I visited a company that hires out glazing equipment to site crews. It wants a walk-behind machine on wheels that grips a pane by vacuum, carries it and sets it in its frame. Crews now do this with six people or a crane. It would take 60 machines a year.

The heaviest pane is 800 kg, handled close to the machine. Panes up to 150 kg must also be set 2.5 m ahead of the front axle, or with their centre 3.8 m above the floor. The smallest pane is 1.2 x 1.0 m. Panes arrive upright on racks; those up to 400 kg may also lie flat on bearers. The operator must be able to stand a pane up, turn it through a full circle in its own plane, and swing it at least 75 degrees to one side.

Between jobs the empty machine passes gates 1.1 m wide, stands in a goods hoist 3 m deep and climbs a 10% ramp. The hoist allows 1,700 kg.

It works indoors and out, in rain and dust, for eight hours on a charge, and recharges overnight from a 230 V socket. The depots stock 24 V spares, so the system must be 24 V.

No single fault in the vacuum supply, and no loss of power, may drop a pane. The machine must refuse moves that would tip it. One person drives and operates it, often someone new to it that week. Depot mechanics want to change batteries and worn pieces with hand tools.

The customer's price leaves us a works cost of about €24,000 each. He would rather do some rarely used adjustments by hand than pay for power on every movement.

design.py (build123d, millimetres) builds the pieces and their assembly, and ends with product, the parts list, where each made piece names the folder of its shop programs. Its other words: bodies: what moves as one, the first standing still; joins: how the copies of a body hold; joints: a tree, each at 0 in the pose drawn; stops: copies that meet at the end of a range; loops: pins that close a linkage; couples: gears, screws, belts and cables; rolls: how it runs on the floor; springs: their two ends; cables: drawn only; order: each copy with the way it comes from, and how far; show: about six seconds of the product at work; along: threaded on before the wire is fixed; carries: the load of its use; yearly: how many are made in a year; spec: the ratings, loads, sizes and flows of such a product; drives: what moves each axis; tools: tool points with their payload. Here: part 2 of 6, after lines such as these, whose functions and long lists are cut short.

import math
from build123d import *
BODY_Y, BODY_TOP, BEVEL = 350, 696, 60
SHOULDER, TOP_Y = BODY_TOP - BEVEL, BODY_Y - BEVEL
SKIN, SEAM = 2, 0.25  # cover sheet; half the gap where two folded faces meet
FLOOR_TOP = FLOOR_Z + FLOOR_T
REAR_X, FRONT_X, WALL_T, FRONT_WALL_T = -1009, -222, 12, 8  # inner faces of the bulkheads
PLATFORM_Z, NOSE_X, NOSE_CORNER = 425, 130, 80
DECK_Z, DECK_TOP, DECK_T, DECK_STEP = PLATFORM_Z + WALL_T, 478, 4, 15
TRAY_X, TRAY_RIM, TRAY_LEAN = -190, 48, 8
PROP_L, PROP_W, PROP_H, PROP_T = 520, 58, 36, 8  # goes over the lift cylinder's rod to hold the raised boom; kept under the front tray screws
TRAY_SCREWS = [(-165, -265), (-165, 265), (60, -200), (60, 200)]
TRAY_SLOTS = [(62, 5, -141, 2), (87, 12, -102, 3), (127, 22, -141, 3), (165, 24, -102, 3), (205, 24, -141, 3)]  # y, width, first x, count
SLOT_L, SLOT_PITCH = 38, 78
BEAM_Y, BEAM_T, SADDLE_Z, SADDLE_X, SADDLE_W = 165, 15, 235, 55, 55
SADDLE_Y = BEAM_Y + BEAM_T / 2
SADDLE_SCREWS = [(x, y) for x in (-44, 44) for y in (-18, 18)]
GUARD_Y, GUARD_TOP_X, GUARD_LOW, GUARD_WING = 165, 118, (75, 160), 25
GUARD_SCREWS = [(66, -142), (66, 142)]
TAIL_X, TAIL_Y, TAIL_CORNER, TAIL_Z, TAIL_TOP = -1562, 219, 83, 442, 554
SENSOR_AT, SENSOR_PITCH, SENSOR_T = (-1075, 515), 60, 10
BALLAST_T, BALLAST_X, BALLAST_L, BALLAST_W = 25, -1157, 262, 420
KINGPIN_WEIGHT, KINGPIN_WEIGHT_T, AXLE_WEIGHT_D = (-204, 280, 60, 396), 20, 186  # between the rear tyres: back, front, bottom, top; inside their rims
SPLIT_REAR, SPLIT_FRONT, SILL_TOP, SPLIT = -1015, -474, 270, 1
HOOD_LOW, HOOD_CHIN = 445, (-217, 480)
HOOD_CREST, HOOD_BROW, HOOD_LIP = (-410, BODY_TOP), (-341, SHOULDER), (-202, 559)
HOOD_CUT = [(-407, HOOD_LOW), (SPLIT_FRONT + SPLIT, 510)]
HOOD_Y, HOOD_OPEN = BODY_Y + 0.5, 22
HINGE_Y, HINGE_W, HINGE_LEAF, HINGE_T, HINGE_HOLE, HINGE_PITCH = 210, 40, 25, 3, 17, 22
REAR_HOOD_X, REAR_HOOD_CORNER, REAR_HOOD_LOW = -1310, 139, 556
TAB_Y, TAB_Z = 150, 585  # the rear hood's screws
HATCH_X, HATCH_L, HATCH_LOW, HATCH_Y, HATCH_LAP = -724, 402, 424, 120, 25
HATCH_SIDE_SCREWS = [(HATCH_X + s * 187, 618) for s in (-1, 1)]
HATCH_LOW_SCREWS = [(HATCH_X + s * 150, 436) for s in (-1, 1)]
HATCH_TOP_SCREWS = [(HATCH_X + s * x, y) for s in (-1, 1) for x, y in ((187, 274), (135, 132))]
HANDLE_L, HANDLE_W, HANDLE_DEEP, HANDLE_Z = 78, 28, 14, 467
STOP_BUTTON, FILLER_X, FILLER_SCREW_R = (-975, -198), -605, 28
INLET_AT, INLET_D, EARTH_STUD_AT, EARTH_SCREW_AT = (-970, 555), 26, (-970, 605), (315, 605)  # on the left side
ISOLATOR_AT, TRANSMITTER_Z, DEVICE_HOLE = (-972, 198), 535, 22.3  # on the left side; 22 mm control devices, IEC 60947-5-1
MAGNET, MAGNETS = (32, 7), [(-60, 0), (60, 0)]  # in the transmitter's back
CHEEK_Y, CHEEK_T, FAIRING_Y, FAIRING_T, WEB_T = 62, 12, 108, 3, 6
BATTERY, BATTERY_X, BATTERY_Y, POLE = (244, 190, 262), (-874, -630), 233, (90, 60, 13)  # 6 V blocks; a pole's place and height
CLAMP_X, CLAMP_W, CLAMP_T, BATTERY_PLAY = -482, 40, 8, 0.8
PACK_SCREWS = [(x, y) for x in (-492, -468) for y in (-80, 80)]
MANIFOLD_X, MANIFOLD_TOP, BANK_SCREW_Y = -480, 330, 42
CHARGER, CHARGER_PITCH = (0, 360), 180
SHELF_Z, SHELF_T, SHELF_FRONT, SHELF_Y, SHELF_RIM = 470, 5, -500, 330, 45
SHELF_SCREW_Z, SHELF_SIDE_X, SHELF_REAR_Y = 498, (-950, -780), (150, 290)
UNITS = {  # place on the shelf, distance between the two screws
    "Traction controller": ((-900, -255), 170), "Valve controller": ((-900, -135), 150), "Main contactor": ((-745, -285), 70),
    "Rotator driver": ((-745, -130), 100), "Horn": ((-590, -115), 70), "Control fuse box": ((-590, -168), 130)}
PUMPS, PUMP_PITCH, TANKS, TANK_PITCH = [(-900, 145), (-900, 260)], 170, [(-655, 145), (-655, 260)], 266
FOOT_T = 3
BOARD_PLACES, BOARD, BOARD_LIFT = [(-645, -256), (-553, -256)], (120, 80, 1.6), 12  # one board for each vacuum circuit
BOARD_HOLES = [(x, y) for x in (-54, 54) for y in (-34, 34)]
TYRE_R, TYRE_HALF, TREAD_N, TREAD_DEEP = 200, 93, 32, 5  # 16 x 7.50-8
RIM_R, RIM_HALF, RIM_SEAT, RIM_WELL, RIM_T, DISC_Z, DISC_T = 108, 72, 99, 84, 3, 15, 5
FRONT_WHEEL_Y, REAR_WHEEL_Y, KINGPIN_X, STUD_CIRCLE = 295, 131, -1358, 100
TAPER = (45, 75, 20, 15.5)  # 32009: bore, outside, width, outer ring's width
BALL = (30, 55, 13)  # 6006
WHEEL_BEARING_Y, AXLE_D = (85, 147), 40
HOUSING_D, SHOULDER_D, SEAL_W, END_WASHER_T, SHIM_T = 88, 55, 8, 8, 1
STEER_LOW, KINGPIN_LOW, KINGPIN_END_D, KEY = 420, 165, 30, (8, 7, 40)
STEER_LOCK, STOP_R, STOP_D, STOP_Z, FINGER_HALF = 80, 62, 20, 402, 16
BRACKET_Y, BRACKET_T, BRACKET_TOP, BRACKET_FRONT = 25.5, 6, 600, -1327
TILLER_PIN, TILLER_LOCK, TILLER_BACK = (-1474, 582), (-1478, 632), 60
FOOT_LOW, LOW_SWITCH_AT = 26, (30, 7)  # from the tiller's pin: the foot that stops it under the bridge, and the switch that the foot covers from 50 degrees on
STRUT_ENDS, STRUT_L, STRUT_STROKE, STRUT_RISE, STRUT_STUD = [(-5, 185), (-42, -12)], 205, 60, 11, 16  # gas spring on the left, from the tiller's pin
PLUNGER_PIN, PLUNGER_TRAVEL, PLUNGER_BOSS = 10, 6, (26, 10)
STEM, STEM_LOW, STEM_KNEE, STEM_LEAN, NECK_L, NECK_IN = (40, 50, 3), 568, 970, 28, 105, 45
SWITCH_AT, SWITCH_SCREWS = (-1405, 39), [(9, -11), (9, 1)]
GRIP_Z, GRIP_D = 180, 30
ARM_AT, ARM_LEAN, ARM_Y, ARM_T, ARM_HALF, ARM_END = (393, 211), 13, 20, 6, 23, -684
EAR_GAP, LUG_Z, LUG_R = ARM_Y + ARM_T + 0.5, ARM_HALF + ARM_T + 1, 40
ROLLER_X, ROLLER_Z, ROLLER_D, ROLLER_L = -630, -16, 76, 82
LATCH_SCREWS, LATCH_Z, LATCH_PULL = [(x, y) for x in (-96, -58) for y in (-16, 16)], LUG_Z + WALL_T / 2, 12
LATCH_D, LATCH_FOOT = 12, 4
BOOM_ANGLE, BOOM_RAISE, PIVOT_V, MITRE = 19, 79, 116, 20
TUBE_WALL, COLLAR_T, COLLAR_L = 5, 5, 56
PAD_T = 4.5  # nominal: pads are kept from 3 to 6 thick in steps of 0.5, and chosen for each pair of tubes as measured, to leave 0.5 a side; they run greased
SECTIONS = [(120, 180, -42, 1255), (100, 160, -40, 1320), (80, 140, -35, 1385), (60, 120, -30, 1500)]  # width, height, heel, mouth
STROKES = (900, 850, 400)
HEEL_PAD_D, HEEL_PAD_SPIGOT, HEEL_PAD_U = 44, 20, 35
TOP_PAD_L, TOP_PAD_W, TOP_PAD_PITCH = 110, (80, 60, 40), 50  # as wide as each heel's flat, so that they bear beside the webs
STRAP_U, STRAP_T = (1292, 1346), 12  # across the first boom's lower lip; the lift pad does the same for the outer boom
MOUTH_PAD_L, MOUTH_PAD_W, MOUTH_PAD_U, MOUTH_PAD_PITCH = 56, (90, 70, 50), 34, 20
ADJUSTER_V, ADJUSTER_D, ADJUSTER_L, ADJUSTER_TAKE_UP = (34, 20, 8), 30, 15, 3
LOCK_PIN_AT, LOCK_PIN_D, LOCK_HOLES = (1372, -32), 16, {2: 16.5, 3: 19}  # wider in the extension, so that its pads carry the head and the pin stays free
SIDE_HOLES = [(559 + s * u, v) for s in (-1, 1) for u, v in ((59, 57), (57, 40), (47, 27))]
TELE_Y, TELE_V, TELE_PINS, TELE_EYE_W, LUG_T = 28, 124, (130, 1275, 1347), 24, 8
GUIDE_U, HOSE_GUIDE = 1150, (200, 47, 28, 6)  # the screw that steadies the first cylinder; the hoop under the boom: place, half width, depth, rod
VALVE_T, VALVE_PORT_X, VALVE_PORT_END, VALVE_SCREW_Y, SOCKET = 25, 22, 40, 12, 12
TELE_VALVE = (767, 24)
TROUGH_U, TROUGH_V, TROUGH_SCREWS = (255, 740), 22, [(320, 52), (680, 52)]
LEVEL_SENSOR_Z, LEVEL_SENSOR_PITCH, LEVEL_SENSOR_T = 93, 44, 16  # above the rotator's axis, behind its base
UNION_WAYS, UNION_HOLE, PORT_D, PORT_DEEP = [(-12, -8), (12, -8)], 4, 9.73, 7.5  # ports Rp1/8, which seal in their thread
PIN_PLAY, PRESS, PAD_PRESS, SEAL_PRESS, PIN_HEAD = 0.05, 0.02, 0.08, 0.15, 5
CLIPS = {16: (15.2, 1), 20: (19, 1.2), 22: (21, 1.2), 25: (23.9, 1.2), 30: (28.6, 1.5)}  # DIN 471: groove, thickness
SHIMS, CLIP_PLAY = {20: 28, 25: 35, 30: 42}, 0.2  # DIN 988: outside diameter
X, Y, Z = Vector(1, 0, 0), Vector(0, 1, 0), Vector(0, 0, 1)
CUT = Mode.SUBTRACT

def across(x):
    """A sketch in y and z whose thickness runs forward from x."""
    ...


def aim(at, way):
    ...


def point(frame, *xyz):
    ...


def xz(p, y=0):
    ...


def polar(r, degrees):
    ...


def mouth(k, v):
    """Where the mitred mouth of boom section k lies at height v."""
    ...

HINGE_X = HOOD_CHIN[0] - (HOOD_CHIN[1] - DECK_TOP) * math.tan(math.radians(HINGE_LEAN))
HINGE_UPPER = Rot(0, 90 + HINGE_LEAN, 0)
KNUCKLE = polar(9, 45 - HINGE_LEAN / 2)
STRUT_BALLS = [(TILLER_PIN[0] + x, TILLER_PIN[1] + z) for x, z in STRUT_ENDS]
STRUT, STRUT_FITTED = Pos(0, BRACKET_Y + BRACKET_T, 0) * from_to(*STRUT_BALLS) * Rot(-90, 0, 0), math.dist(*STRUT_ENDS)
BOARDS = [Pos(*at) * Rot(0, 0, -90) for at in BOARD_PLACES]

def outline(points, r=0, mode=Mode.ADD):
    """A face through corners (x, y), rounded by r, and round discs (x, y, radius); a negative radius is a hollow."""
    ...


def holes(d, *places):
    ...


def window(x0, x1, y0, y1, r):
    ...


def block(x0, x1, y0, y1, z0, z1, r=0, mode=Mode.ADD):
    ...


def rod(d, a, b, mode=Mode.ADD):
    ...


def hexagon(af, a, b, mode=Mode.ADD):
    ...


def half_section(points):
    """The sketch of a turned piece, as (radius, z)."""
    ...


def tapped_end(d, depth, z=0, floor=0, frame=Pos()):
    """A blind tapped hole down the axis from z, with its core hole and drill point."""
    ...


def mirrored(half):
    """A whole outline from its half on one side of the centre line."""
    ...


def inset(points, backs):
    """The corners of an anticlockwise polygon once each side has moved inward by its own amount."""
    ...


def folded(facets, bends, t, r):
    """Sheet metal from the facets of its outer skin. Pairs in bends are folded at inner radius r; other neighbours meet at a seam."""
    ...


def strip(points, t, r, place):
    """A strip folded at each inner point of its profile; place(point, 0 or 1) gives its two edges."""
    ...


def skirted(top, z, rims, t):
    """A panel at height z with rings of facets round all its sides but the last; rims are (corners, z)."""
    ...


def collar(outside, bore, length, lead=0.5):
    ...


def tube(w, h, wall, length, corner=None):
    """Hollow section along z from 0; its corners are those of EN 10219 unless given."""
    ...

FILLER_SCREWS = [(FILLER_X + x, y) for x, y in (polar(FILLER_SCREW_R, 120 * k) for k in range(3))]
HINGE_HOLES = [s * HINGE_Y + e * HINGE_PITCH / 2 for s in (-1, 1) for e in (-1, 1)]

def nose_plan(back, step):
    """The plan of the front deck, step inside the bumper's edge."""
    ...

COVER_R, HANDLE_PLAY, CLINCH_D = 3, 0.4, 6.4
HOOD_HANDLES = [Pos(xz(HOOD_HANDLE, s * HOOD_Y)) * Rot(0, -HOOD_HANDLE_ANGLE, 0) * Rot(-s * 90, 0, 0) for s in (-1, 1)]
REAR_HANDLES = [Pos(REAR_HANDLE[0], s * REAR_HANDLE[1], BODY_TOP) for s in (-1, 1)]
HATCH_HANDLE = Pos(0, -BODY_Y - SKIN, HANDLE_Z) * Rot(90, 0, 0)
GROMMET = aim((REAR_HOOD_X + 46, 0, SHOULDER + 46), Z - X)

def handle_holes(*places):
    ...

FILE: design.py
def make_hatch():  # laps the opening instead of lying flush in it
    x, grow = HATCH_L / 2, SKIN * math.tan(math.radians(22.5))
    top, wall, crest, brow = BODY_TOP + SKIN, -BODY_Y - SKIN, -TOP_Y - grow, SHOULDER + grow
    facets = [[(-x, crest, top), (x, crest, top), (x, -HATCH_Y - 42, top), (x - 42, -HATCH_Y, top), (42 - x, -HATCH_Y, top), (-x, -HATCH_Y - 42, top)],
              [(-x, crest, top), (x, crest, top), (x, wall, brow), (-x, wall, brow)],
              [(-x, wall, brow), (x, wall, brow), (x, wall, HATCH_LOW + 28), (x - 28, wall, HATCH_LOW), (28 - x, wall, HATCH_LOW), (-x, wall, HATCH_LOW + 28)]]
    with BuildPart() as hatch:
        add(folded(facets, [(0, 1), (1, 2)], SKIN, COVER_R + SKIN))
        for px, py in HATCH_TOP_SCREWS:
            rod(6, (px - HATCH_X, -py, top), (px - HATCH_X, -py, BODY_TOP), CUT)
        for px, pz in HATCH_SIDE_SCREWS + HATCH_LOW_SCREWS:
            rod(6, (px - HATCH_X, wall, pz), (px - HATCH_X, -BODY_Y, pz), CUT)
        handle_holes(HATCH_HANDLE)
    return hatch.part


def make_front_hood():
    back, crest_y = SPLIT_FRONT + SPLIT, HOOD_Y - BEVEL
    rows = [((back, BODY_TOP), crest_y), (HOOD_CREST, crest_y), (HOOD_BROW, HOOD_Y), (HOOD_LIP, HOOD_Y), (HOOD_CHIN, HOOD_Y)]
    facets = [[xz(a, -ya), xz(a, ya), xz(b, yb), xz(b, -yb)] for (a, ya), (b, yb) in zip(rows, rows[1:])]
    for s in (-1, 1):
        facets.append([(back, s * crest_y, BODY_TOP), xz(HOOD_CREST, s * crest_y), xz(HOOD_BROW, s * HOOD_Y), (back, s * HOOD_Y, SHOULDER)])
        facets.append([xz(p, s * HOOD_Y) for p in [(back, SHOULDER), HOOD_BROW, HOOD_LIP, HOOD_CHIN, (HOOD_CHIN[0], HOOD_LOW), *HOOD_CUT]])
    with BuildPart() as hood:
        add(folded(facets, [(0, 1), (1, 2), (2, 3), (0, 4), (4, 5), (0, 6), (6, 7)], SKIN, COVER_R))  # seams welded and dressed
        handle_holes(*HOOD_HANDLES)
        with Locations(*[Pos(HINGE_X, y, DECK_TOP) * HINGE_UPPER * Pos(-HINGE_HOLE, 0, 0) for y in HINGE_HOLES]):
            Cylinder(CLINCH_D / 2, 3 * SKIN, mode=CUT)
    return hood.part


def make_rear_hood():
    front, corner = SPLIT_REAR - SPLIT, REAR_HOOD_X + REAR_HOOD_CORNER
    plan = mirrored([(front, BODY_Y), (corner, BODY_Y), (REAR_HOOD_X, BODY_Y - REAR_HOOD_CORNER)])
    facets, bends = skirted(inset(plan, [BEVEL] * 5 + [0]), BODY_TOP, [(plan, SHOULDER), (plan, REAR_HOOD_LOW)], SKIN)
    for flank in (facets[2], facets[-1]):
        flank[:] = [(x, y, 427 if (x, z) == (front, REAR_HOOD_LOW) else z) for x, y, z in flank]
    with BuildPart() as hood:
        add(folded(facets, bends, SKIN, COVER_R))  # seams welded and dressed
        handle_holes(*REAR_HANDLES)
        for y in (-TAB_Y, TAB_Y):
            rod(7, (REAR_HOOD_X, y, TAB_Z), (REAR_HOOD_X + SKIN, y, TAB_Z), CUT)
        rod(20, point(GROMMET, 0, 0, 1), point(GROMMET, 0, 0, -SKIN - 1), CUT)
    return hood.part


def make_grommet():
    with BuildPart() as grommet:
        revolve(half_section([(8, 2), (12.5, 2), (12.5, 0), (10, 0), (10, -SKIN), (11.5, -SKIN), (10, -SKIN - 2), (8, -SKIN - 2)]), Axis.Z)
    return grommet.part


def make_cable_bush(d, wall):
    r = d / 2
    with BuildPart() as bush:
        revolve(half_section([(r - 3, 2), (r + 3, 2), (r + 3, 0), (r, 0), (r, -wall), (r + 0.7, -wall), (r - 1, -wall - 4), (r - 3, -wall - 4)]), Axis.Z)
    return bush.part


def make_deck_tray():
    plan = nose_plan(TRAY_X, DECK_STEP + 2)
    with BuildPart() as tray:
        add(folded(*skirted(plan, 0, [(inset(plan, [TRAY_LEAN] * 5 + [0]), TRAY_RIM)], SKIN), SKIN, COVER_R))
        with BuildSketch():
            with Locations(*TRAY_SCREWS):
                Circle(3)
            for y, width, first, count in TRAY_SLOTS:
                with Locations(*[(first + k * SLOT_PITCH, y) for k in range(count)]):
                    Rectangle(SLOT_L, width)
        extrude(amount=SKIN, mode=CUT)
    return tray.part


def make_boom_prop():
    x = PROP_W / 2
    with BuildPart() as prop:
        add(strip([(-x, PROP_H), (-x, 0), (x, 0), (x, PROP_H)], PROP_T, PROP_T, lambda p, k: xz(p, (k - 0.5) * PROP_L)))
        for _, y in TRAY_SCREWS[2:]:
            rod(6, (0, y, 0), (0, y, PROP_T), CUT)
    return prop.part


def make_axle_guard():
    top, low, back = (GUARD_TOP_X, PLATFORM_Z), GUARD_LOW, SADDLE_X
    facets = [[xz(top, -GUARD_Y), xz(top, GUARD_Y), xz(low, GUARD_Y), xz(low, -GUARD_Y)],
              [xz(top, -GUARD_Y), xz(top, GUARD_Y), (back, GUARD_Y - 10, PLATFORM_Z), (back, 10 - GUARD_Y, PLATFORM_Z)]]
    for s in (-1, 1):
        wing = Vector(-GUARD_WING, s * GUARD_WING, 0)
        upper, lower = Vector(xz(top, s * GUARD_Y)), Vector(xz(low, s * GUARD_Y))
        facets.append([upper, lower, lower + wing, upper + wing + (lower - upper) * 0.04])
    with BuildPart() as guard:
        add(folded(facets, [(0, 1), (0, 2), (0, 3)], SKIN, COVER_R))
        for x, y in GUARD_SCREWS:
            rod(7, (x, y, PLATFORM_Z), (x, y, PLATFORM_Z - SKIN), CUT)
    return guard.part


def make_recessed_handle():
    x, y = HANDLE_L / 2, HANDLE_W / 2
    with BuildPart() as handle:
        block(-x - 5, x + 5, -y - 5, y + 5, 0, 2, 3)
        block(-x, x, -y, y, -HANDLE_DEEP, 0)
        with BuildSketch(Plane.YZ):  # snap barbs
            for s in (-1, 1):
                outline([(s * y, -SKIN), (s * (y + 0.7), -SKIN), (s * y, -SKIN - 5)])
        extrude(amount=15, both=True)
        block(1.5 - x, x - 1.5, 1.5 - y, y - 1.5, 1.5 - HANDLE_DEEP, 2, 3, CUT)
    return handle.part


def hinge_leaf(frame, s, knuckles):
    with BuildPart() as leaf:
        with Locations(frame * Pos(s * (HINGE_LEAF + 9) / 2, 0, HINGE_T / 2)):
            Box(HINGE_LEAF - 9, HINGE_W, HINGE_T)
        rod(10.6, xz(KNUCKLE, -HINGE_W / 2), xz(KNUCKLE, HINGE_W / 2), CUT)
        for y0, y1 in knuckles:
            rod(10.6, xz(KNUCKLE, y0), xz(KNUCKLE, y1))
        rod(5 if s > 0 else 5.1, xz(KNUCKLE, -HINGE_W / 2), xz(KNUCKLE, HINGE_W / 2), Mode.ADD if s > 0 else CUT)  # the pin and its bore
        with Locations(*[frame * Pos(s * HINGE_HOLE, y * HINGE_PITCH / 2, 0) for y in (-1, 1)]):
            Cylinder(2.75, 3 * HINGE_T, mode=CUT)
    return leaf.part


def make_hinge_deck_leaf():
    return hinge_leaf(Pos(), 1, [(-HINGE_W / 2, -7), (7, HINGE_W / 2)])


def make_hinge_hood_leaf():
    return hinge_leaf(HINGE_UPPER, -1, [(-6.9, 6.9)])


def make_stop_button_body():
    with BuildPart() as body:
        rod(29.5, (0, 0, 0), (0, 0, 11))
        rod(22, (0, 0, 0), (0, 0, -17))
    return body.part


def make_stop_button_head():
    with BuildPart() as head:
        revolve(half_section([(0, 11), (11, 11), (11, 20), (18, 22), (14, 29, 4), (0, 35)]), Axis.Z)
    return head.part


def make_device_nut():
    return collar(29, 22, 6, 0)


def make_stop_button_contacts():
    with BuildPart() as contacts:
        block(-15, 15, -19, 19, -47, -17, 2)
    return contacts.part


def make_stop_legend():
    return collar(56, DEVICE_HOLE, 1, 0)


# ================================================================ power, vacuum and control
POLES = [(s * POLE[0], s * POLE[1]) for s in (-1, 1)]


def make_battery():
    x, y, z = BATTERY[0] / 2, BATTERY[1] / 2, BATTERY[2]
    with BuildPart() as battery:
        block(-x, x, -y, y, 0, z, 8)
        for at in POLES:
            rod(18, (*at, z), (*at, z + POLE[2]))
            rod(8, (*at, z), (*at, z + POLE[2]), CUT)
    return battery.part


def make_battery_tray():
    back, front, wide = BATTERY_X[0] - BATTERY[0] / 2 - BATTERY_PLAY, BATTERY_X[1] + BATTERY[0] / 2 + BATTERY_PLAY, BATTERY[1] / 2 + BATTERY_PLAY
    with BuildPart() as tray:
        with BuildSketch():
            outline(mirrored([(back - 8, wide + 8), (front + 8, wide + 8)]), 5)
            window(back, front, -wide, wide, 6)
        extrude(amount=CLAMP_T)
    return tray.part


def make_battery_clamp():
    with BuildPart() as clamp:
        with BuildSketch():
            outline(mirrored([(REAR_X - WALL_T + 2, CLAMP_W / 2), (CLAMP_X + 15, CLAMP_W / 2)]), 3)
            holes(10, (CLAMP_X, 0))
        extrude(amount=CLAMP_T)
    return clamp.part


def make_main_fuse():  # it stands on the plus pole, under its own cap
    with BuildPart() as fuse:
        block(-13, 40, -13, 13, 0, 20, 4)
        rod(8, (0, 0, -10), (0, 0, 0))
    return fuse.part


def make_power_pack():
    with BuildPart() as pack:
        block(MANIFOLD_X - 225, MANIFOLD_X - 30, -96, 96, FLOOR_TOP, 420, 15)  # tank
        rod(36, (FILLER_X, 0, 420), (FILLER_X, 0, BODY_TOP + 10))
        rod(2 * FILLER_SCREW_R + 14, (FILLER_X, 0, BODY_TOP - SKIN - 6), (FILLER_X, 0, BODY_TOP - SKIN))  # the neck's flange
        for at in FILLER_SCREWS:
            rod(5, (*at, BODY_TOP - SKIN - 6), (*at, BODY_TOP), CUT)
        block(MANIFOLD_X - 30, MANIFOLD_X + 30, -62, 62, FLOOR_TOP, MANIFOLD_TOP)  # pump and relief valve
        block(MANIFOLD_X - 28, MANIFOLD_X + 28, -95, 95, FLOOR_TOP, FLOOR_TOP + 8)
        rod(125, (MANIFOLD_X + 30, 0, 235), (-250, 0, 235))  # motor
        rod(45, (-350, -35, 312), (-350, 35, 312))  # starter relay
        for x, y in PACK_SCREWS:
            rod(9, (x, y, FLOOR_TOP), (x, y, FLOOR_TOP + 8), CUT)
        for y in (-BANK_SCREW_Y, BANK_SCREW_Y):
            rod(8, (MANIFOLD_X, y, MANIFOLD_TOP), (MANIFOLD_X, y, MANIFOLD_TOP - 20), CUT)
    return pack.part


def make_filler_cap():
    with BuildPart() as cap:
        rod(44, (0, 0, 0), (0, 0, 14))
        fillet(cap.edges().sort_by(Axis.Z)[-1], 3)
        rod(36, (0, 0, 0), (0, 0, 9), CUT)
    return cap.part


BANK_PORTS = [(x, y) for y in (-70, -22, 22, 70) for x in (-14, 14)]


def make_valve_bank():
    with BuildPart() as bank:
        block(-28, 28, -95, 95, 0, 65)
        for x, y in BANK_PORTS:
            hexagon(17, (x, y, 65), (x, y, 80))
        for y in (-70, -22, 22, 70):
            rod(36, (28, y, 35), (100, y, 35))  # proportional solenoids
        for y in (-BANK_SCREW_Y, BANK_SCREW_Y):
            rod(9, (0, y, 0), (0, y, 65), CUT)
    return bank.part


def foot(pitch, width):
    block(-pitch / 2 - 8, pitch / 2 + 8, -width / 2, width / 2, 0, FOOT_T, 4)
    for s in (-1, 1):
        rod(5.5, (s * pitch / 2, 0, 0), (s * pitch / 2, 0, FOOT_T), CUT)


def boxed_unit(pitch, width, height, studs=0, fins=0):
    x = pitch / 2 - 10
    with BuildPart() as unit:
        foot(pitch, width)
        block(-x, x, -width / 2, width / 2, FOOT_T, height, 4)
        for k in range(studs):
            rod(12, (x * (2 * k + 1 - studs) / studs, 0, height), (x * (2 * k + 1 - studs) / studs, 0, height + 10))
        for k in range(fins):
            block(-x, x, width * (k + 0.7) / (fins + 1) - width / 2, width * (k + 1.3) / (fins + 1) - width / 2, height - 12, height, mode=CUT)
    return unit.part


def make_traction_controller():
    return boxed_unit(UNITS["Traction controller"][1], 120, 55, studs=5)


def make_valve_controller():
    return boxed_unit(UNITS["Valve controller"][1], 80, 40)


def make_main_contactor():
    return boxed_unit(UNITS["Main contactor"][1], 50, 70, studs=2)


def make_rotator_driver():
    return boxed_unit(UNITS["Rotator driver"][1], 60, 32, fins=5)


def make_charger():
    return boxed_unit(CHARGER_PITCH, 110, 70, fins=8)


def make_control_fuse_box():
    return boxed_unit(UNITS["Control fuse box"][1], 40, 35, studs=2)


def make_mains_inlet():  # a sprung lid in front; behind, its terminals and fuse are potted with the lead
    with BuildPart() as inlet:
        rod(40, (0, 0, 0), (0, 0, 4))
        rod(36, (0, 0, 4), (0, 0, 14))
        fillet(inlet.edges().sort_by(Axis.Z)[-1], 3)
        rod(8, (-10, 20, 9), (10, 20, 9))  # the lid's hinge
        rod(INLET_D, (0, 0, -16), (0, 0, 0))
        rod(20, (0, 0, -36), (0, 0, -16))
    return inlet.part


def make_mains_inlet_nut():
    return collar(INLET_D + 8, INLET_D, 6, 0)


def make_isolator_body():
    with BuildPart() as body:
        rod(50, (0, 0, -SKIN - 40), (0, 0, -SKIN))
        rod(22, (0, 0, -SKIN), (0, 0, 16))
        for y in (-12, 12):
            rod(12, (0, y, -SKIN - 52), (0, y, -SKIN - 40))
    return body.part


def key_bow(z, width, t):
    with BuildPart() as key:
        rod(14, (0, 0, z), (0, 0, z + 6))
        with BuildSketch(Plane.XZ):
            with Locations((0, z + 15)):
                RectangleRounded(width, 22, 6)
        extrude(amount=t / 2, both=True)
    return key.part


def make_isolator_key():
    return key_bow(16, 44, 8)


def panel_head(rise):
    """A 22 mm device with its contacts or lamp inside."""
    with BuildPart() as head:
        rod(30, (0, 0, 0), (0, 0, rise))
        fillet(head.edges().sort_by(Axis.Z)[-1], rise / 3)
        rod(22, (0, 0, -42), (0, 0, 0))
    return head.part


def make_key_switch_body():
    return panel_head(9)


def make_key_switch_key():
    return key_bow(9, 24, 3)


def make_vacuum_lamp():
    return panel_head(14)


GAUGE_D, GAUGE_NECK, DIAL_Z = 40, 8, 28


def make_gauge_case():
    with BuildPart() as case:
        rod(PORT_D, (0, 0, -14), (0, 0, 0))
        hexagon(14, (0, 0, 0), (0, 0, GAUGE_NECK))
        rod(GAUGE_D, (0, 0, GAUGE_NECK), (0, 0, DIAL_Z + 6))
        rod(GAUGE_D - 3, (0, 0, DIAL_Z), (0, 0, DIAL_Z + 6), CUT)
    return case.part


def make_gauge_dial():
    with BuildPart() as dial:
        rod(GAUGE_D - 3, (0, 0, DIAL_Z), (0, 0, DIAL_Z + 1))
        with BuildSketch(Plane.XY.offset(DIAL_Z + 1)):
            with PolarLocations(15, 11, start_angle=-45, angular_range=270, endpoint=True):
                Rectangle(4, 0.6)
        extrude(amount=-0.3, mode=CUT)
        rod(2, (0, 0, DIAL_Z), (0, 0, DIAL_Z + 3))  # the arbor
    return dial.part


def make_gauge_pointer():
    with BuildPart() as pointer:
        with BuildSketch(Plane.XY.offset(DIAL_Z + 1)):
            outline([(0, 0, 2.5), (*polar(14, -45), 0.4)])
            holes(2, (0, 0))
        extrude(amount=1)
    return pointer.part


def make_transmitter_magnet():
    with BuildPart() as magnet:
        rod(MAGNET[0], (0, 0, 0), (0, 0, MAGNET[1]))
        chamfer(magnet.edges().filter_by(GeomType.CIRCLE), 0.15)
    return magnet.part


def make_transmitter():  # it clings to the left hatch by its magnets
    with BuildPart() as radio:
        block(-95, 95, -35, 35, 0, 38, 12)
        for at in MAGNETS:
            rod(MAGNET[0] + 0.1, (*at, 0), (*at, MAGNET[1]), CUT)
        for x in (-30, 30):  # two sticks for four axes
            rod(22, (x, 8, 38), (x, 8, 42))
            rod(10, (x, 8, 42), (x, 8, 54))
        for x, y, d in ((-75, 0, 16), (75, 0, 16), (-30, -22, 11), (0, -22, 11), (30, -22, 11), (0, 14, 18)):  # two release keys, rotate, suck, stop
            rod(d, (x, y, 38), (x, y, 42))
    return radio.part


def bolt_on_sensor(pitch, t):
    with BuildPart() as sensor:
        block(-pitch / 2 - 8, pitch / 2 + 8, -10, 10, 0, t, 3)
        for at in unit_screws((0, 0), pitch):
            rod(6.6, (*at, 0), (*at, t), CUT)
    return sensor.part


def make_overload_sensor():
    return bolt_on_sensor(SENSOR_PITCH, SENSOR_T)


def make_level_sensor():
    return bolt_on_sensor(LEVEL_SENSOR_PITCH, LEVEL_SENSOR_T)


def make_horn():
    with BuildPart() as horn:
        foot(UNITS["Horn"][1], 30)
        rod(50, (0, 0, FOOT_T), (0, 0, 35))
        rod(12, (0, 0, 28), (0, 0, 35), CUT)
    return horn.part


def make_vacuum_pump():
    with BuildPart() as pump:
        foot(PUMP_PITCH, 70)
        rod(62, (-72, 0, 32), (15, 0, 32))
        block(15, 72, -35, 35, FOOT_T, 100, 6)
        rod(12, (45, 0, 100), (45, 0, 112))
        rod(30, (30, 48, 35), (30, 48, 98))  # inlet filter and water trap
    return pump.part


def make_vacuum_tank():
    with BuildPart() as tank:
        rod(100, (-120, 0, 51), (120, 0, 51))
        fillet(tank.edges().filter_by(GeomType.CIRCLE), 25)
        foot(TANK_PITCH, 40)
        block(-15, 15, -15, 15, 95, 135)  # vacuum switch with two contacts
        block(-85, -45, -12, 12, 95, 125)  # check, suck and release valves
    return tank.part


def unit_screws(place, pitch):
    return [(place[0] + s * pitch / 2, place[1]) for s in (-1, 1)]


RIGHT_SHELF_SCREWS = [p for unit in UNITS.values() for p in unit_screws(*unit)]
LEFT_SHELF_SCREWS = [p for at in PUMPS for p in unit_screws(at, PUMP_PITCH)] + [p for at in TANKS for p in unit_screws(at, TANK_PITCH)]
STANDOFFS = [tuple(point(board, *hole, 0))[:2] for board in BOARDS for hole in BOARD_HOLES]


def shelf(s, screws, standoffs=()):
    inner = s * (CHEEK_Y + CHEEK_T)
    plan = [(SHELF_FRONT, inner), (REAR_X, inner), (REAR_X, s * SHELF_Y), (SHELF_FRONT, s * SHELF_Y)]
    with BuildPart() as tray:
        add(folded(*skirted(plan, 0, [(plan, SHELF_RIM)], SHELF_T), SHELF_T, SHELF_T))
        for d, places in ((5, screws), (4.2, standoffs)):
            for x, y in places:
                rod(d, (x, y, 0), (x, y, SHELF_T), CUT)
        z = SHELF_SCREW_Z - SHELF_Z
        for x in SHELF_SIDE_X:
            rod(10, (x, inner, z), (x, inner + s * SHELF_T, z), CUT)
        for y in SHELF_REAR_Y:
            rod(10, (REAR_X, s * y, z), (REAR_X + SHELF_T, s * y, z), CUT)
    return tray.part


def make_control_shelf():
    return shelf(-1, RIGHT_SHELF_SCREWS, STANDOFFS)


def make_vacuum_shelf():
    return shelf(1, LEFT_SHELF_SCREWS)


def make_control_board():
    with BuildPart() as board:
        with BuildSketch():
            Rectangle(*BOARD[:2])
            holes(3.2, *BOARD_HOLES)
        extrude(amount=BOARD[2])
    return board.part


# ================================================================ wheels, axles and tiller
RIM_SKIN = [(RIM_R, RIM_HALF - RIM_T), (RIM_SEAT + 2, RIM_HALF - 6), (RIM_SEAT, 50), (RIM_SEAT - 6, 46), (RIM_SEAT - 7, 36), (RIM_WELL, 28)]
FLANGE_Y = FRONT_WHEEL_Y + DISC_Z
MOTOR_BOX_X = -165
STUDS = [polar(STUD_CIRCLE / 2, 45 + 90 * k) for k in range(4)]


def make_tyre():
    shoulder = (TYRE_R - 28, TYRE_HALF - 26, 25)
    with BuildPart() as tyre:
        revolve(half_section(mirrored([*RIM_SKIN[::-1], (RIM_R + 1, RIM_HALF + 2), (150, TYRE_HALF - 40, 40), shoulder, (TYRE_R - 20, 20, 20)])), Axis.Z)
        with BuildSketch(Plane.YZ.offset(TYRE_R + 1), mode=Mode.PRIVATE) as chevrons:  # turf pattern, one pitch
            for z, y in ((-48, 0), (-16, 19), (16, 0), (48, 19)):
                outline([(y - 16, z - 13), (y - 8, z), (y - 16, z + 13), (y - 11, z + 13), (y - 3, z), (y - 11, z - 13)])
        grooves = extrude(chevrons.sketch, -TREAD_DEEP - 2, mode=Mode.PRIVATE).solids()
        grooves += [Solid.make_box(22, 7, 30, Plane((TYRE_R - 13, y, z))) for y, z in ((5, -TYRE_HALF - 3), (-14, TYRE_HALF - 27))]
        add([groove.rotate(Axis.Z, 360 * k / TREAD_N) for k in range(TREAD_N) for groove in grooves], mode=CUT)
    return tyre.part


def rim():
    inner = [(RIM_R, RIM_HALF), (RIM_SEAT, RIM_HALF - 2), *[(r - RIM_T, z + 1) for r, z in RIM_SKIN[2:]]]
    revolve(half_section([*mirrored(RIM_SKIN[::-1] + inner)]), Axis.Z)
    rod(2 * RIM_WELL - RIM_T, (0, 0, DISC_Z), (0, 0, DISC_Z + DISC_T))
    rod(9, (RIM_WELL + 2, 0, 36), (RIM_WELL - 14, 0, 58))  # valve


def make_front_rim():
    with BuildPart() as wheel:
        rim()
        for d, places in ((40.2, [(0, 0)]), (13, STUDS)):
            with Locations(*places):
                Hole(d / 2)
    return wheel.part


def make_rear_rim():
    first, last = WHEEL_BEARING_Y[0] - REAR_WHEEL_Y, WHEEL_BEARING_Y[1] - REAR_WHEEL_Y
    with BuildPart() as wheel:
        rim()
        rod(64, (0, 0, first), (0, 0, last + BALL[2] + 6))
        Hole(BALL[1] / 2 - 3)
        rod(BALL[1] - PRESS, (0, 0, first), (0, 0, first + BALL[2]), CUT)
        rod(BALL[1] - PRESS, (0, 0, last), (0, 0, last + BALL[2] + 6), CUT)
    return wheel.part


def make_wheel_cap():
    with BuildPart() as cap:
        rod(60, (0, 0, 0), (0, 0, 26))
        fillet(cap.edges().sort_by(Axis.Z)[-1], 20)
        rod(BALL[1], (0, 0, -5), (0, 0, 0))
        revolve(half_section([(0, -5), (26, -5), (26, 10), (14, 22), (0, 22)]), Axis.Z, mode=CUT)
    return cap.part


def make_transaxle_housing():
    motor, seat = (-100, 135), SADDLE_Z - TYRE_R
    with BuildPart() as axle:
        rod(60, (0, 15 - FLANGE_Y, 0), (0, FLANGE_Y - 15, 0))
        with BuildSketch(Plane.XZ.offset(-50)):  # gear case and differential
            outline([(0, 0, 68), (*motor, 74)])
        extrude(amount=-80)
        rod(145, xz(motor, 50), xz(motor, -90))  # motor
        rod(110, xz(motor, -90), xz(motor, -135))  # brake and speed sensor
        block(MOTOR_BOX_X, motor[0], -150, -85, 160, 206)  # terminal box
        for s in (-1, 1):
            rod(80, (0, s * (FLANGE_Y - 55), 0), (0, s * (FLANGE_Y - 15), 0))  # hub bearing
            block(-SADDLE_X, SADDLE_X, s * SADDLE_Y - SADDLE_W / 2, s * SADDLE_Y + SADDLE_W / 2, seat - 15, seat)
            rod(35.1, (0, s * 140, 0), (0, s * FLANGE_Y, 0), CUT)
            rod(62.1, (0, s * (FLANGE_Y - 45.1), 0), (0, s * (FLANGE_Y - 24.9), 0), CUT)
            for x, y in SADDLE_SCREWS:
                rod(11, (x, s * SADDLE_Y + y, seat - 15), (x, s * SADDLE_Y + y, seat), CUT)
    return axle.part


def make_transaxle_shaft():
    with BuildPart() as shaft:
        for d, z0, z1 in ((35, 141 - FLANGE_Y, 0), (62, -45, -25), (125, -12, 0), (40, 0, 18)):
            rod(d, (0, 0, z0), (0, 0, z1))
        rod(26, (0, 0, 8), (0, 0, 18), CUT)
        with Locations(*STUDS):
            Hole(6)
    return shaft.part


def make_kingpin():
    r, seat, end, top = SHOULDER_D / 2, (TAPER[0] + PRESS) / 2, (KINGPIN_END_D - 0.03) / 2, BRACKET_TOP - SHIM_T
    with BuildPart() as kingpin:
        revolve(half_section([(0, KINGPIN_LOW), (r - 1, KINGPIN_LOW), (r, KINGPIN_LOW + 1), (r, STEER_LOW), (seat, STEER_LOW), (seat, TAIL_TOP - 2), (seat - 1, TAIL_TOP - 1),
                              (end, TAIL_TOP - 1), (end, top - 1), (end - 1, top), (0, top)]), Axis.Z)
        tapped_end(12, 24, top)
        rod(AXLE_D, (0, -r, TYRE_R), (0, r, TYRE_R), CUT)
        with BuildSketch(Plane.YZ.offset(KINGPIN_END_D / 2 - 4)):  # DIN 6885 keyway
            with Locations((0, KEY_Z)):
                SlotOverall(KEY[2], KEY[0], rotation=90)
        extrude(amount=5, mode=CUT)
    return kingpin.part


KEY_Z = (TAIL_TOP + BRACKET_TOP) / 2


def make_rear_axle():
    r, seat, (groove, clip) = AXLE_D / 2 - 0.05, (BALL[0] - PRESS) / 2, CLIPS[BALL[0]]
    z = WHEEL_BEARING_Y[1] + BALL[2] + 0.2
    half = [(r, WHEEL_BEARING_Y[0]), (seat, WHEEL_BEARING_Y[0]), (seat, z), (groove / 2, z), (groove / 2, z + clip + 0.1), (seat, z + clip + 0.1), (seat, z + 5), (seat - 1, z + 6), (0, z + 6)]
    with BuildPart() as axle:
        revolve(half_section(mirrored(half)), Axis.Z)
    return axle.part


def make_kingpin_weight():  # three lie side by side between the rear tyres
    back, front, low, top = KINGPIN_WEIGHT
    with BuildPart() as weight:
        with BuildSketch():
            outline([(back, top), (back, low + 100), (back + 70, low), (front - 140, low), (front, low + 100), (front, top)], 25)
            window(-SHOULDER_D / 2 - 0.25, SHOULDER_D / 2 + 0.25, KINGPIN_LOW, top + 10, 1)
        extrude(amount=KINGPIN_WEIGHT_T)
    return weight.part


def make_axle_weight():
    with BuildPart() as weight:
        with BuildSketch():
            Circle(AXLE_WEIGHT_D / 2)
            holes(AXLE_D + 0.4, (0, 0))
        extrude(amount=BALLAST_T)
    return weight.part


def make_steering_finger():
    with BuildPart() as finger:
        with BuildSketch():
            Circle(SHOULDER_D / 2 + 8)
            outline(mirrored([(0, FINGER_HALF), (STOP_R + 10, FINGER_HALF)]))
            holes(SHOULDER_D + 0.3, (0, 0))
        extrude(amount=BRACKET_T)
    return finger.part


def make_steering_hub():
    with BuildPart() as hub:
        add(collar(2 * BRACKET_Y, KINGPIN_END_D, BRACKET_TOP - TAIL_TOP))
        block(0, KINGPIN_END_D / 2 + 3.3, -KEY[0] / 2, KEY[0] / 2, 0, BRACKET_TOP - TAIL_TOP, mode=CUT)  # DIN 6885 keyway
    return hub.part


def make_bearing_cover():  # keeps rain off the upper bearing
    with BuildPart() as cover:
        with BuildSketch():
            Circle(HOUSING_D / 2 + 2)
            holes(2 * BRACKET_Y + 0.3, (0, 0))
        extrude(amount=3)
    return cover.part


def make_end_washer():
    return collar(SHOULDER_D, 13, END_WASHER_T)


def make_shim(d=20):  # DIN 988; its thickness sets the play of a pin or a pair of bearings
    return collar(SHIMS[d], d, SHIM_T, 0)


CHEEK_LOW, BRIDGE_LOW = TAIL_TOP + 6, BRACKET_TOP - BRACKET_T
LOW_SWITCH = (TILLER_PIN[0] + LOW_SWITCH_AT[0], TILLER_PIN[1] + LOW_SWITCH_AT[1])


def tiller_cheek(tail, *drilled):
    with BuildPart() as cheek:
        with BuildSketch():
            outline([(BRACKET_FRONT, CHEEK_LOW), (BRACKET_FRONT, BRIDGE_LOW), (TILLER_PIN[0] + 42, BRIDGE_LOW), (*TILLER_LOCK, 28), *tail])
            for d, at in ((16, TILLER_PIN), *drilled):
                holes(d, at)
        extrude(amount=BRACKET_T)
    return cheek.part


def make_tiller_cheek():
    return tiller_cheek([(TILLER_LOCK[0] - 28, CHEEK_LOW + 20), (TILLER_LOCK[0] - 14, CHEEK_LOW)], (16, TILLER_LOCK))


def make_left_tiller_cheek():  # with an ear for the gas spring
    return tiller_cheek([(*STRUT_BALLS[1], STRUT_BALLS[1][1] - CHEEK_LOW)], (8.5, STRUT_BALLS[1]), (8, LOW_SWITCH))


def make_tiller_bridge():
    back, y = TILLER_PIN[0] + STEM[0] / 2, BRACKET_Y + BRACKET_T
    with BuildPart() as bridge:
        with BuildSketch():
            outline([(back, -BRACKET_Y), (back + 24, -BRACKET_Y), (back + 24, -y), (BRACKET_FRONT, -y), (BRACKET_FRONT, y), (SWITCH_AT[0] + 30, y), (SWITCH_AT[0] + 19, SWITCH_AT[1] + 10),
                     (SWITCH_AT[0] - 4, SWITCH_AT[1] + 16), (back + 24, SWITCH_AT[1] + 16), (back + 24, BRACKET_Y), (back, BRACKET_Y)])
            holes(8, (SWITCH_AT[0], -14))
            holes(2 * BRACKET_Y + 0.3, (KINGPIN_X, 0))
            holes(5, *[(SWITCH_AT[0] + x, SWITCH_AT[1] + y) for x, y in SWITCH_SCREWS])
        extrude(amount=BRACKET_T)
    return bridge.part


def make_tiller_switch():
    with BuildPart() as switch:
        block(-24, 0, -17, 17, 0, 75, 3)
        block(-3, 17, -17, 8, 0, FOOT_T)
        rod(12, (-18, -9, 50), (-44, -22, 50))  # sensing head, toward the stem
        for y in (-11, 11):
            for z in (18, 66):
                rod(7, (0, y, z), (3, y, z))
        for x, y in SWITCH_SCREWS:
            rod(5.5, (x, y, 0), (x, y, 3), CUT)
    return switch.part


def make_low_switch():  # M8 x 1, with its lock nut
    with BuildPart() as switch:
        rod(8, (0, 0, -BRACKET_T), (0, 0, 24))
        rod(10, (0, 0, 0), (0, 0, 4))
    return switch.part


def make_tiller_foot():  # two lie flat under the bridge when the tiller is right down
    top, gap, back = STEM_LOW - TILLER_PIN[1], BRIDGE_LOW - TILLER_PIN[1], math.radians(TILLER_BACK)
    face = [((gap - z * math.cos(back)) / math.sin(back), z) for z in (top, -FOOT_LOW)]
    with BuildPart() as foot_:
        with BuildSketch():
            outline([*face, (0, -FOOT_LOW), (-12, 3 - FOOT_LOW), (-STEM[0] / 2, top - 2), (-STEM[0] / 2, top)])
        extrude(amount=WALL_T)
    return foot_.part


STRUT_BOSS_T = BRACKET_Y + BRACKET_T - STEM[1] / 2


def make_strut_boss():
    return collar(20, 8, STRUT_BOSS_T, 0)


def ball_socket(x, toward):
    rod(16, (x, 0, STRUT_RISE - 3), (x, 0, STRUT_RISE + 7))
    rod(10, (x + 6 * toward, 0, STRUT_RISE), (x + 20 * toward, 0, STRUT_RISE))
    with Locations((x, 0, STRUT_RISE)):
        Sphere(5.1, mode=CUT)


def make_gas_spring_stud():
    with BuildPart() as stud:
        rod(8, (0, 0, -STRUT_STUD), (0, 0, 0))
        hexagon(13, (0, 0, 0), (0, 0, 1.8))
        rod(6, (0, 0, 0), (0, 0, STRUT_RISE))
        with Locations((0, 0, STRUT_RISE)):
            Sphere(5)
    return stud.part


STRUT_AXIS = [(x, 0, STRUT_RISE) for x in (20, 30, 40 + STRUT_STROKE, 122)]  # the tube's end, both ends of its bore, its gland


def make_gas_spring_tube():
    with BuildPart() as strut:
        ball_socket(0, 1)
        rod(18, STRUT_AXIS[0], STRUT_AXIS[3])
        rod(15, *STRUT_AXIS[1:3], CUT)
        rod(8.2, *STRUT_AXIS[2:], CUT)
    return strut.part


def make_gas_spring_rod():
    piston = Vector(STRUT_AXIS[2]) - X * (STRUT_L - STRUT_FITTED)
    with BuildPart() as strut:
        ball_socket(STRUT_FITTED, -1)
        rod(8, piston, (STRUT_FITTED - 20, 0, STRUT_RISE))
        rod(14.8, piston - X * 10, piston)
    return strut.part


STEM_CABLE_Z, NECK_SCREW_Z = 675, NECK_L - NECK_IN / 2

def make_tiller_stem():
    length = STEM_KNEE - STEM_LOW
    with BuildPart() as stem:
        add(tube(*STEM, length + STEM[0]))
        split(bisect_by=Plane(origin=(0, 0, length), z_dir=xz(polar(1, 90 + STEM_LEAN / 2))), keep=Keep.BOTTOM)
        rod(16, (0, -STEM[1], TILLER_PIN[1] - STEM_LOW), (0, STEM[1], TILLER_PIN[1] - STEM_LOW), CUT)
        lock = (TILLER_LOCK[0] - TILLER_PIN[0], TILLER_LOCK[1] - STEM_LOW)
        rod(PLUNGER_PIN + 0.5, xz(lock, -STEM[1]), xz(lock, 0), CUT)
        rod(20, (0, 0, STEM_CABLE_Z - STEM_LOW), (STEM[0], 0, STEM_CABLE_Z - STEM_LOW), CUT)  # cable way
        ball = (STRUT_ENDS[0][0], STRUT_BALLS[0][1] - STEM_LOW)
        rod(9, xz(ball, 0), xz(ball, STEM[1]), CUT)  # for the end of the gas spring's stud
    return stem.part


def make_tiller_neck():
    with BuildPart() as neck:
        add(tube(*STEM, NECK_L + STEM[0]).moved(Pos(0, 0, -STEM[0])))
        split(bisect_by=Plane(origin=(0, 0, 0), z_dir=xz(polar(1, 90 - STEM_LEAN / 2))), keep=Keep.TOP)
        rod(6, (0, 0, NECK_SCREW_Z), (-STEM[0], 0, NECK_SCREW_Z), CUT)
    return neck.part


HEAD_ROWS = [(0, -2, 62, 76), (45, -4, 70, 92), (100, -8, 80, 92), (145, -11, 80, 74), (200, -15, 78, 72), (222, -16, 76, 68)]  # z, x, depth, width
HEAD_SEAMS = [(128, 30.2), (168, 27.2)]  # round the front panel: z and x
THUMB_Y, THUMB_W = 38, 24
HEAD_KEYS = [Plane(origin=(6, s * 76, 91), x_dir=(26, -s * 14, -21), z_dir=(7, s * 4, 6)) for s in (-1, 1)]


def make_tiller_head():
    with BuildPart() as half:
        with BuildSketch(Plane.YZ.offset(-42)):  # shoulder that carries the lift and lower keys
            outline([(20, 25), (62, 40), (104, 88), (88, 112), (20, 140)], 8)
        extrude(amount=68)
        split(bisect_by=HEAD_KEYS[1], keep=Keep.BOTTOM)
        with BuildLine() as loop:
            FilletPolyline((0, 25, GRIP_Z), (0, 85, GRIP_Z), (-30, 176, GRIP_Z - 6), (-22, 166, 68), (12, 25, 24), radius=42)
        with BuildSketch(Plane(origin=(0, 25, GRIP_Z), z_dir=Y)):
            Circle(GRIP_D / 2)
        sweep(path=loop.wire())
    with BuildPart() as head:
        for z, x, depth, width in HEAD_ROWS:
            with BuildSketch(Plane.XY.offset(z)):
                with Locations((x, 0)):
                    RectangleRounded(depth, width, 8)
        loft()
        add([half.part, half.part.mirror(Plane.XZ)])
        for z, front in HEAD_SEAMS:
            block(front - 0.8, front + 5, -30, 30, z - 0.4, z + 0.4, mode=CUT)
        block(-STEM[0] / 2 - 0.1, STEM[0] / 2 + 0.1, -STEM[1] / 2 - 0.1, STEM[1] / 2 + 0.1, 0, NECK_IN, mode=CUT)
        rod(6.6, (0, 0, NECK_IN / 2), (-50, 0, NECK_IN / 2), CUT)
        rod(13, (-26, 0, NECK_IN / 2), (-50, 0, NECK_IN / 2), CUT)
    return head.part


def make_thumb_control():
    with BuildPart() as control:
        with BuildSketch():
            Circle(27)
            outline([(-12, 16), (-64, 6, 7), (-18, -12)])
            outline([(18, 14), (-6, 36, 6), (-18, 14)])
            holes(GRIP_D, (0, 0))
        extrude(amount=THUMB_W)
    return control.part


def make_belly_button():
    z, x, depth, width = HEAD_ROWS[-1]
    front, back = x + depth / 2, x - depth / 2
    with BuildPart() as button:
        with BuildSketch(Plane.XZ):
            with BuildLine():
                Polyline((back - 6, z - 12), (back - 1.5, z - 12), (back - 1.5, z), (front, z), (front, z + 4))
                ThreePointArc((front, z + 4), (x - 10, z + 15), (back - 6, z + 2))
                Line((back - 6, z + 2), (back - 6, z - 12))
            make_face()
        extrude(amount=width / 2 - 3, both=True)
    return button.part


def make_head_key():
    with BuildPart() as key:
        with BuildSketch():
            RectangleRounded(36, 16, 6)
        extrude(amount=5)
        fillet(key.faces().sort_by(Axis.Z)[-1].edges(), 2)
    return key.part


def make_plunger_boss():
    return collar(PLUNGER_BOSS[0], 16, PLUNGER_BOSS[1], 0)


PLUNGER_THREAD = PLUNGER_BOSS[1] + BRACKET_T


def make_plunger_body():
    with BuildPart() as body:
        rod(16, (0, 0, -PLUNGER_THREAD), (0, 0, 0))
        hexagon(19, (0, 0, 0), (0, 0, 5))
        Hole(PLUNGER_PIN / 2 + 0.05)
        rod(12.1, (0, 0, -10), (0, 0, PLUNGER_TRAVEL - 7), CUT)
    return body.part


def make_plunger_pin():
    with BuildPart() as plunger:
        rod(PLUNGER_PIN, (0, 0, 0.5 - PLUNGER_THREAD - PLUNGER_TRAVEL), (0, 0, 5))
        rod(12, (0, 0, -10), (0, 0, -7))
        revolve(half_section([(0, 5), (9, 5), (9, 10), (14, 15, 4), (0, 21)]), Axis.Z)
    return plunger.part


# ================================================================ stabilisers
ROLLER_ENDS, ARM_CRANK = (ROLLER_X - ROLLER_L / 2 - 1, ROLLER_X + ROLLER_L / 2 + 1), -525


def make_arm_cheek():
    roof, low = ROLLER_Z + 35, ROLLER_Z - 16
    with BuildPart() as cheek:
        with BuildSketch():
            outline([(0, -ARM_HALF), (0, ARM_HALF), (ARM_CRANK, ARM_HALF), (ARM_END + 22, 42, 18), (ARM_END, 30), (ARM_END, low), (ROLLER_ENDS[0], low), (ROLLER_ENDS[0], roof),
                     (ROLLER_ENDS[1], roof), (ROLLER_ENDS[1], low), (ROLLER_ENDS[1] + 15, low), (ARM_CRANK, -ARM_HALF)])
            with Locations(*[(x - 55 * k, z) for x, z, count in ((-175, 12, 6), (-202, 0, 6), (-175, -12, 7)) for k in range(count)]):
                SlotOverall(34, ARM_T, mode=CUT)
        extrude(amount=ARM_T)
    return cheek.part


def make_arm_plate():
    y = ARM_Y + ARM_T
    with BuildPart() as plate:
        with BuildSketch():
            outline([(-145, y), (-145, -y), (0, 0, y)])
            holes(26, (0, 0))
            holes(6, *LATCH_SCREWS)
        extrude(amount=ARM_T)
    return plate.part


def make_arm_boss():
    return collar(2 * ARM_Y, 25, 2 * ARM_HALF)


def make_arm_bridge():
    with BuildPart() as bridge:
        with BuildSketch():
            Rectangle(48, 2 * ARM_Y)
            holes(22, (0, 0))
        extrude(amount=ARM_T)
    return bridge.part


def make_roller_plate():
    with BuildPart() as plate:
        with BuildSketch():
            outline([(-ARM_Y, ROLLER_Z - 16), (ARM_Y, ROLLER_Z - 16), (ARM_Y, ARM_HALF), (-ARM_Y, ARM_HALF)])
            holes(16, (0, ROLLER_Z))
        extrude(amount=ARM_T)
    return plate.part


def make_roller():
    r, z, bore = ROLLER_D / 2, ROLLER_L / 2, 8.1
    with BuildPart() as roller:
        revolve(half_section(mirrored([(bore, z), (r - 5, z), (r, z - 5), (r, 1), (r - 2, 1)])), Axis.Z)
    return roller.part


def make_latch_body():
    seat = ARM_HALF + ARM_T
    with BuildPart() as body:
        block(-104, -50, -23, 23, seat, seat + LATCH_FOOT, 2)
        block(-108, -LUG_R - 3, -9.5, 9.5, seat, LATCH_Z + 9.5)
        rod(LATCH_D + 0.1, (-110, 0, LATCH_Z), (-LUG_R, 0, LATCH_Z), CUT)
        rod(LATCH_D + 1.3, (-80 - LATCH_PULL, 0, LATCH_Z), (-75, 0, LATCH_Z), CUT)
        for x, y in LATCH_SCREWS:
            rod(6.6, (x, y, 0), (x, y, LATCH_Z), CUT)
    return body.part


def make_latch_bolt():
    with BuildPart() as bolt:
        rod(LATCH_D, (-122, 0, LATCH_Z), (9 - LUG_R, 0, LATCH_Z))
        rod(LATCH_D + 1.2, (-80, 0, LATCH_Z), (-75, 0, LATCH_Z))
        block(-128, -118, -24, 24, LATCH_Z - 6.5, LATCH_Z + 6.5, 4)
    return bolt.part


# ================================================================ boom
def pad_u(k, s):
    """The middle of the wear pad in the mouth of section k, at its top (s = 1) or bottom."""
    return round(mouth(k, s * SECTIONS[k][1] / 2) - MOUTH_PAD_U)


def pad_screws(k, s):
    return [pad_u(k, s) + e * MOUTH_PAD_PITCH / 2 for e in (-1, 1)]


def adjuster(k):
    return (round(mouth(k, ADJUSTER_V[k]) - COLLAR_L / 2), ADJUSTER_V[k])


def heel_pads(k):
    """Right, left and bottom."""
    w, h, heel, _ = SECTIONS[k]
    u = heel + HEEL_PAD_U
    return [aim((u, y * w / 2, v * h / 2), (0, y, v)) for y, v in ((-1, 0), (1, 0), (0, -1))]


def pad_dowels(k):
    _, h, heel, _ = SECTIONS[k]
    return [Pos(heel + HEEL_PAD_U + du, 0, h / 2) for du in (0, TOP_PAD_PITCH)]


def boom_section(k):
    w, h, heel, front = SECTIONS[k]
    with BuildPart() as section:
        add(tube(w, h, TUBE_WALL, front - heel + (h if k < 3 else 0)).moved(across(heel)))
        if k < 3:
            split(bisect_by=Plane(origin=(front, 0, 0), z_dir=xz(polar(1, MITRE))), keep=Keep.BOTTOM)
            for s in (-1, 1):
                for u in pad_screws(k, s):
                    rod(6, (u, 0, 0), (u, 0, s * h), CUT)
            rod(14.5, xz(adjuster(k), -w), xz(adjuster(k), w), CUT)
        if k > 0:
            for pad in heel_pads(k) + pad_dowels(k):
                rod(HEEL_PAD_SPIGOT, point(pad, 0, 0, 1), point(pad, 0, 0, -TUBE_WALL), CUT)
        for back in {2: [0], 3: [0, STROKES[2]]}.get(k, []):
            rod(LOCK_HOLES[k], (LOCK_PIN_AT[0] - back, -w, LOCK_PIN_AT[1]), (LOCK_PIN_AT[0] - back, w, LOCK_PIN_AT[1]), CUT)
        if k == 0:
            for u, v, y in [*[(TELE_VALVE[0], TELE_VALVE[1] + s * VALVE_SCREW_Y, -w) for s in (-1, 1)], *[(*p, w) for p in TROUGH_SCREWS]]:
                rod(6, (u, 0, v), (u, y, v), CUT)
            for at in SIDE_HOLES:
                rod(5, xz(at), xz(at, -w), CUT)
            rod(6, (GUIDE_U, -TELE_Y, 0), (GUIDE_U, -TELE_Y, h), CUT)
    return section.part


def make_outer_boom():
    return boom_section(0)


def make_first_boom():
    return boom_section(1)


def make_second_boom():
    return boom_section(2)


def make_hand_extension():  # a little longer than the second boom, which keeps the load on its pads low
    return boom_section(3)


def collar_plate(k):
    v = SECTIONS[k][1] / 2 - 2 * TUBE_WALL - 2
    with BuildPart() as plate:
        with BuildSketch():
            outline([(mouth(k, e * v) - back, e * v) for back, e in ((COLLAR_L, -1), (0, -1), (0, 1), (COLLAR_L, 1))], 3)
            holes(14.5, adjuster(k))
            if k == 2:
                holes(LOCK_HOLES[k], LOCK_PIN_AT)
        extrude(amount=COLLAR_T)
    return plate.part


def make_outer_collar():
    return collar_plate(0)


def make_first_collar():
    return collar_plate(1)


def make_second_collar():
    return collar_plate(2)


def make_adjuster_boss():
    return collar(ADJUSTER_D, 16, ADJUSTER_L, 0)


PLUG_L = ADJUSTER_TAKE_UP + TUBE_WALL + COLLAR_T + PAD_T  # it stands into the boss, so the screw can follow its wear


def make_adjuster_plug():
    with BuildPart() as plug:
        rod(13.5, (0, 0, 0), (0, 0, PLUG_L))
        chamfer(plug.edges().filter_by(GeomType.CIRCLE), 0.5)
    return plug.part


def make_heel_pad():
    r, spigot = HEEL_PAD_D / 2, (HEEL_PAD_SPIGOT + PAD_PRESS) / 2
    with BuildPart() as pad:
        revolve(half_section([(0, -PAD_T), (spigot - 0.5, -PAD_T), (spigot, 0.5 - PAD_T), (spigot, 0), (r, 0), (r, PAD_T - 1), (r - 1, PAD_T), (0, PAD_T)]), Axis.Z)
    return pad.part


def make_mouth_pad(width):
    with BuildPart() as pad:
        with BuildSketch():
            RectangleRounded(MOUTH_PAD_L, width, 3)
            holes(6.3, (-MOUTH_PAD_PITCH / 2, 0), (MOUTH_PAD_PITCH / 2, 0))
        extrude(amount=PAD_T)
    return pad.part


def make_top_pad(width):
    with BuildPart() as pad:
        with BuildSketch():
            with Locations((TOP_PAD_PITCH / 2, 0)):
                RectangleRounded(TOP_PAD_L, width, 8)
            holes(HEEL_PAD_SPIGOT, (0, 0), (TOP_PAD_PITCH, 0))
        extrude(amount=PAD_T)
    return pad.part


def make_pad_dowel():
    with BuildPart() as dowel:
        rod(HEEL_PAD_SPIGOT + PAD_PRESS, (0, 0, -PAD_T), (0, 0, PAD_T))
        chamfer(dowel.edges().filter_by(GeomType.CIRCLE), 0.5)
    return dowel.part


def make_lip_strap():
    with BuildPart() as strap:
        with BuildSketch():
            outline(mirrored([(u, TOP_PAD_W[0] / 2) for u in STRAP_U]), 4)
            holes(12, *[(u, 0) for u in pad_screws(1, -1)])
        extrude(amount=STRAP_T)
    return strap.part
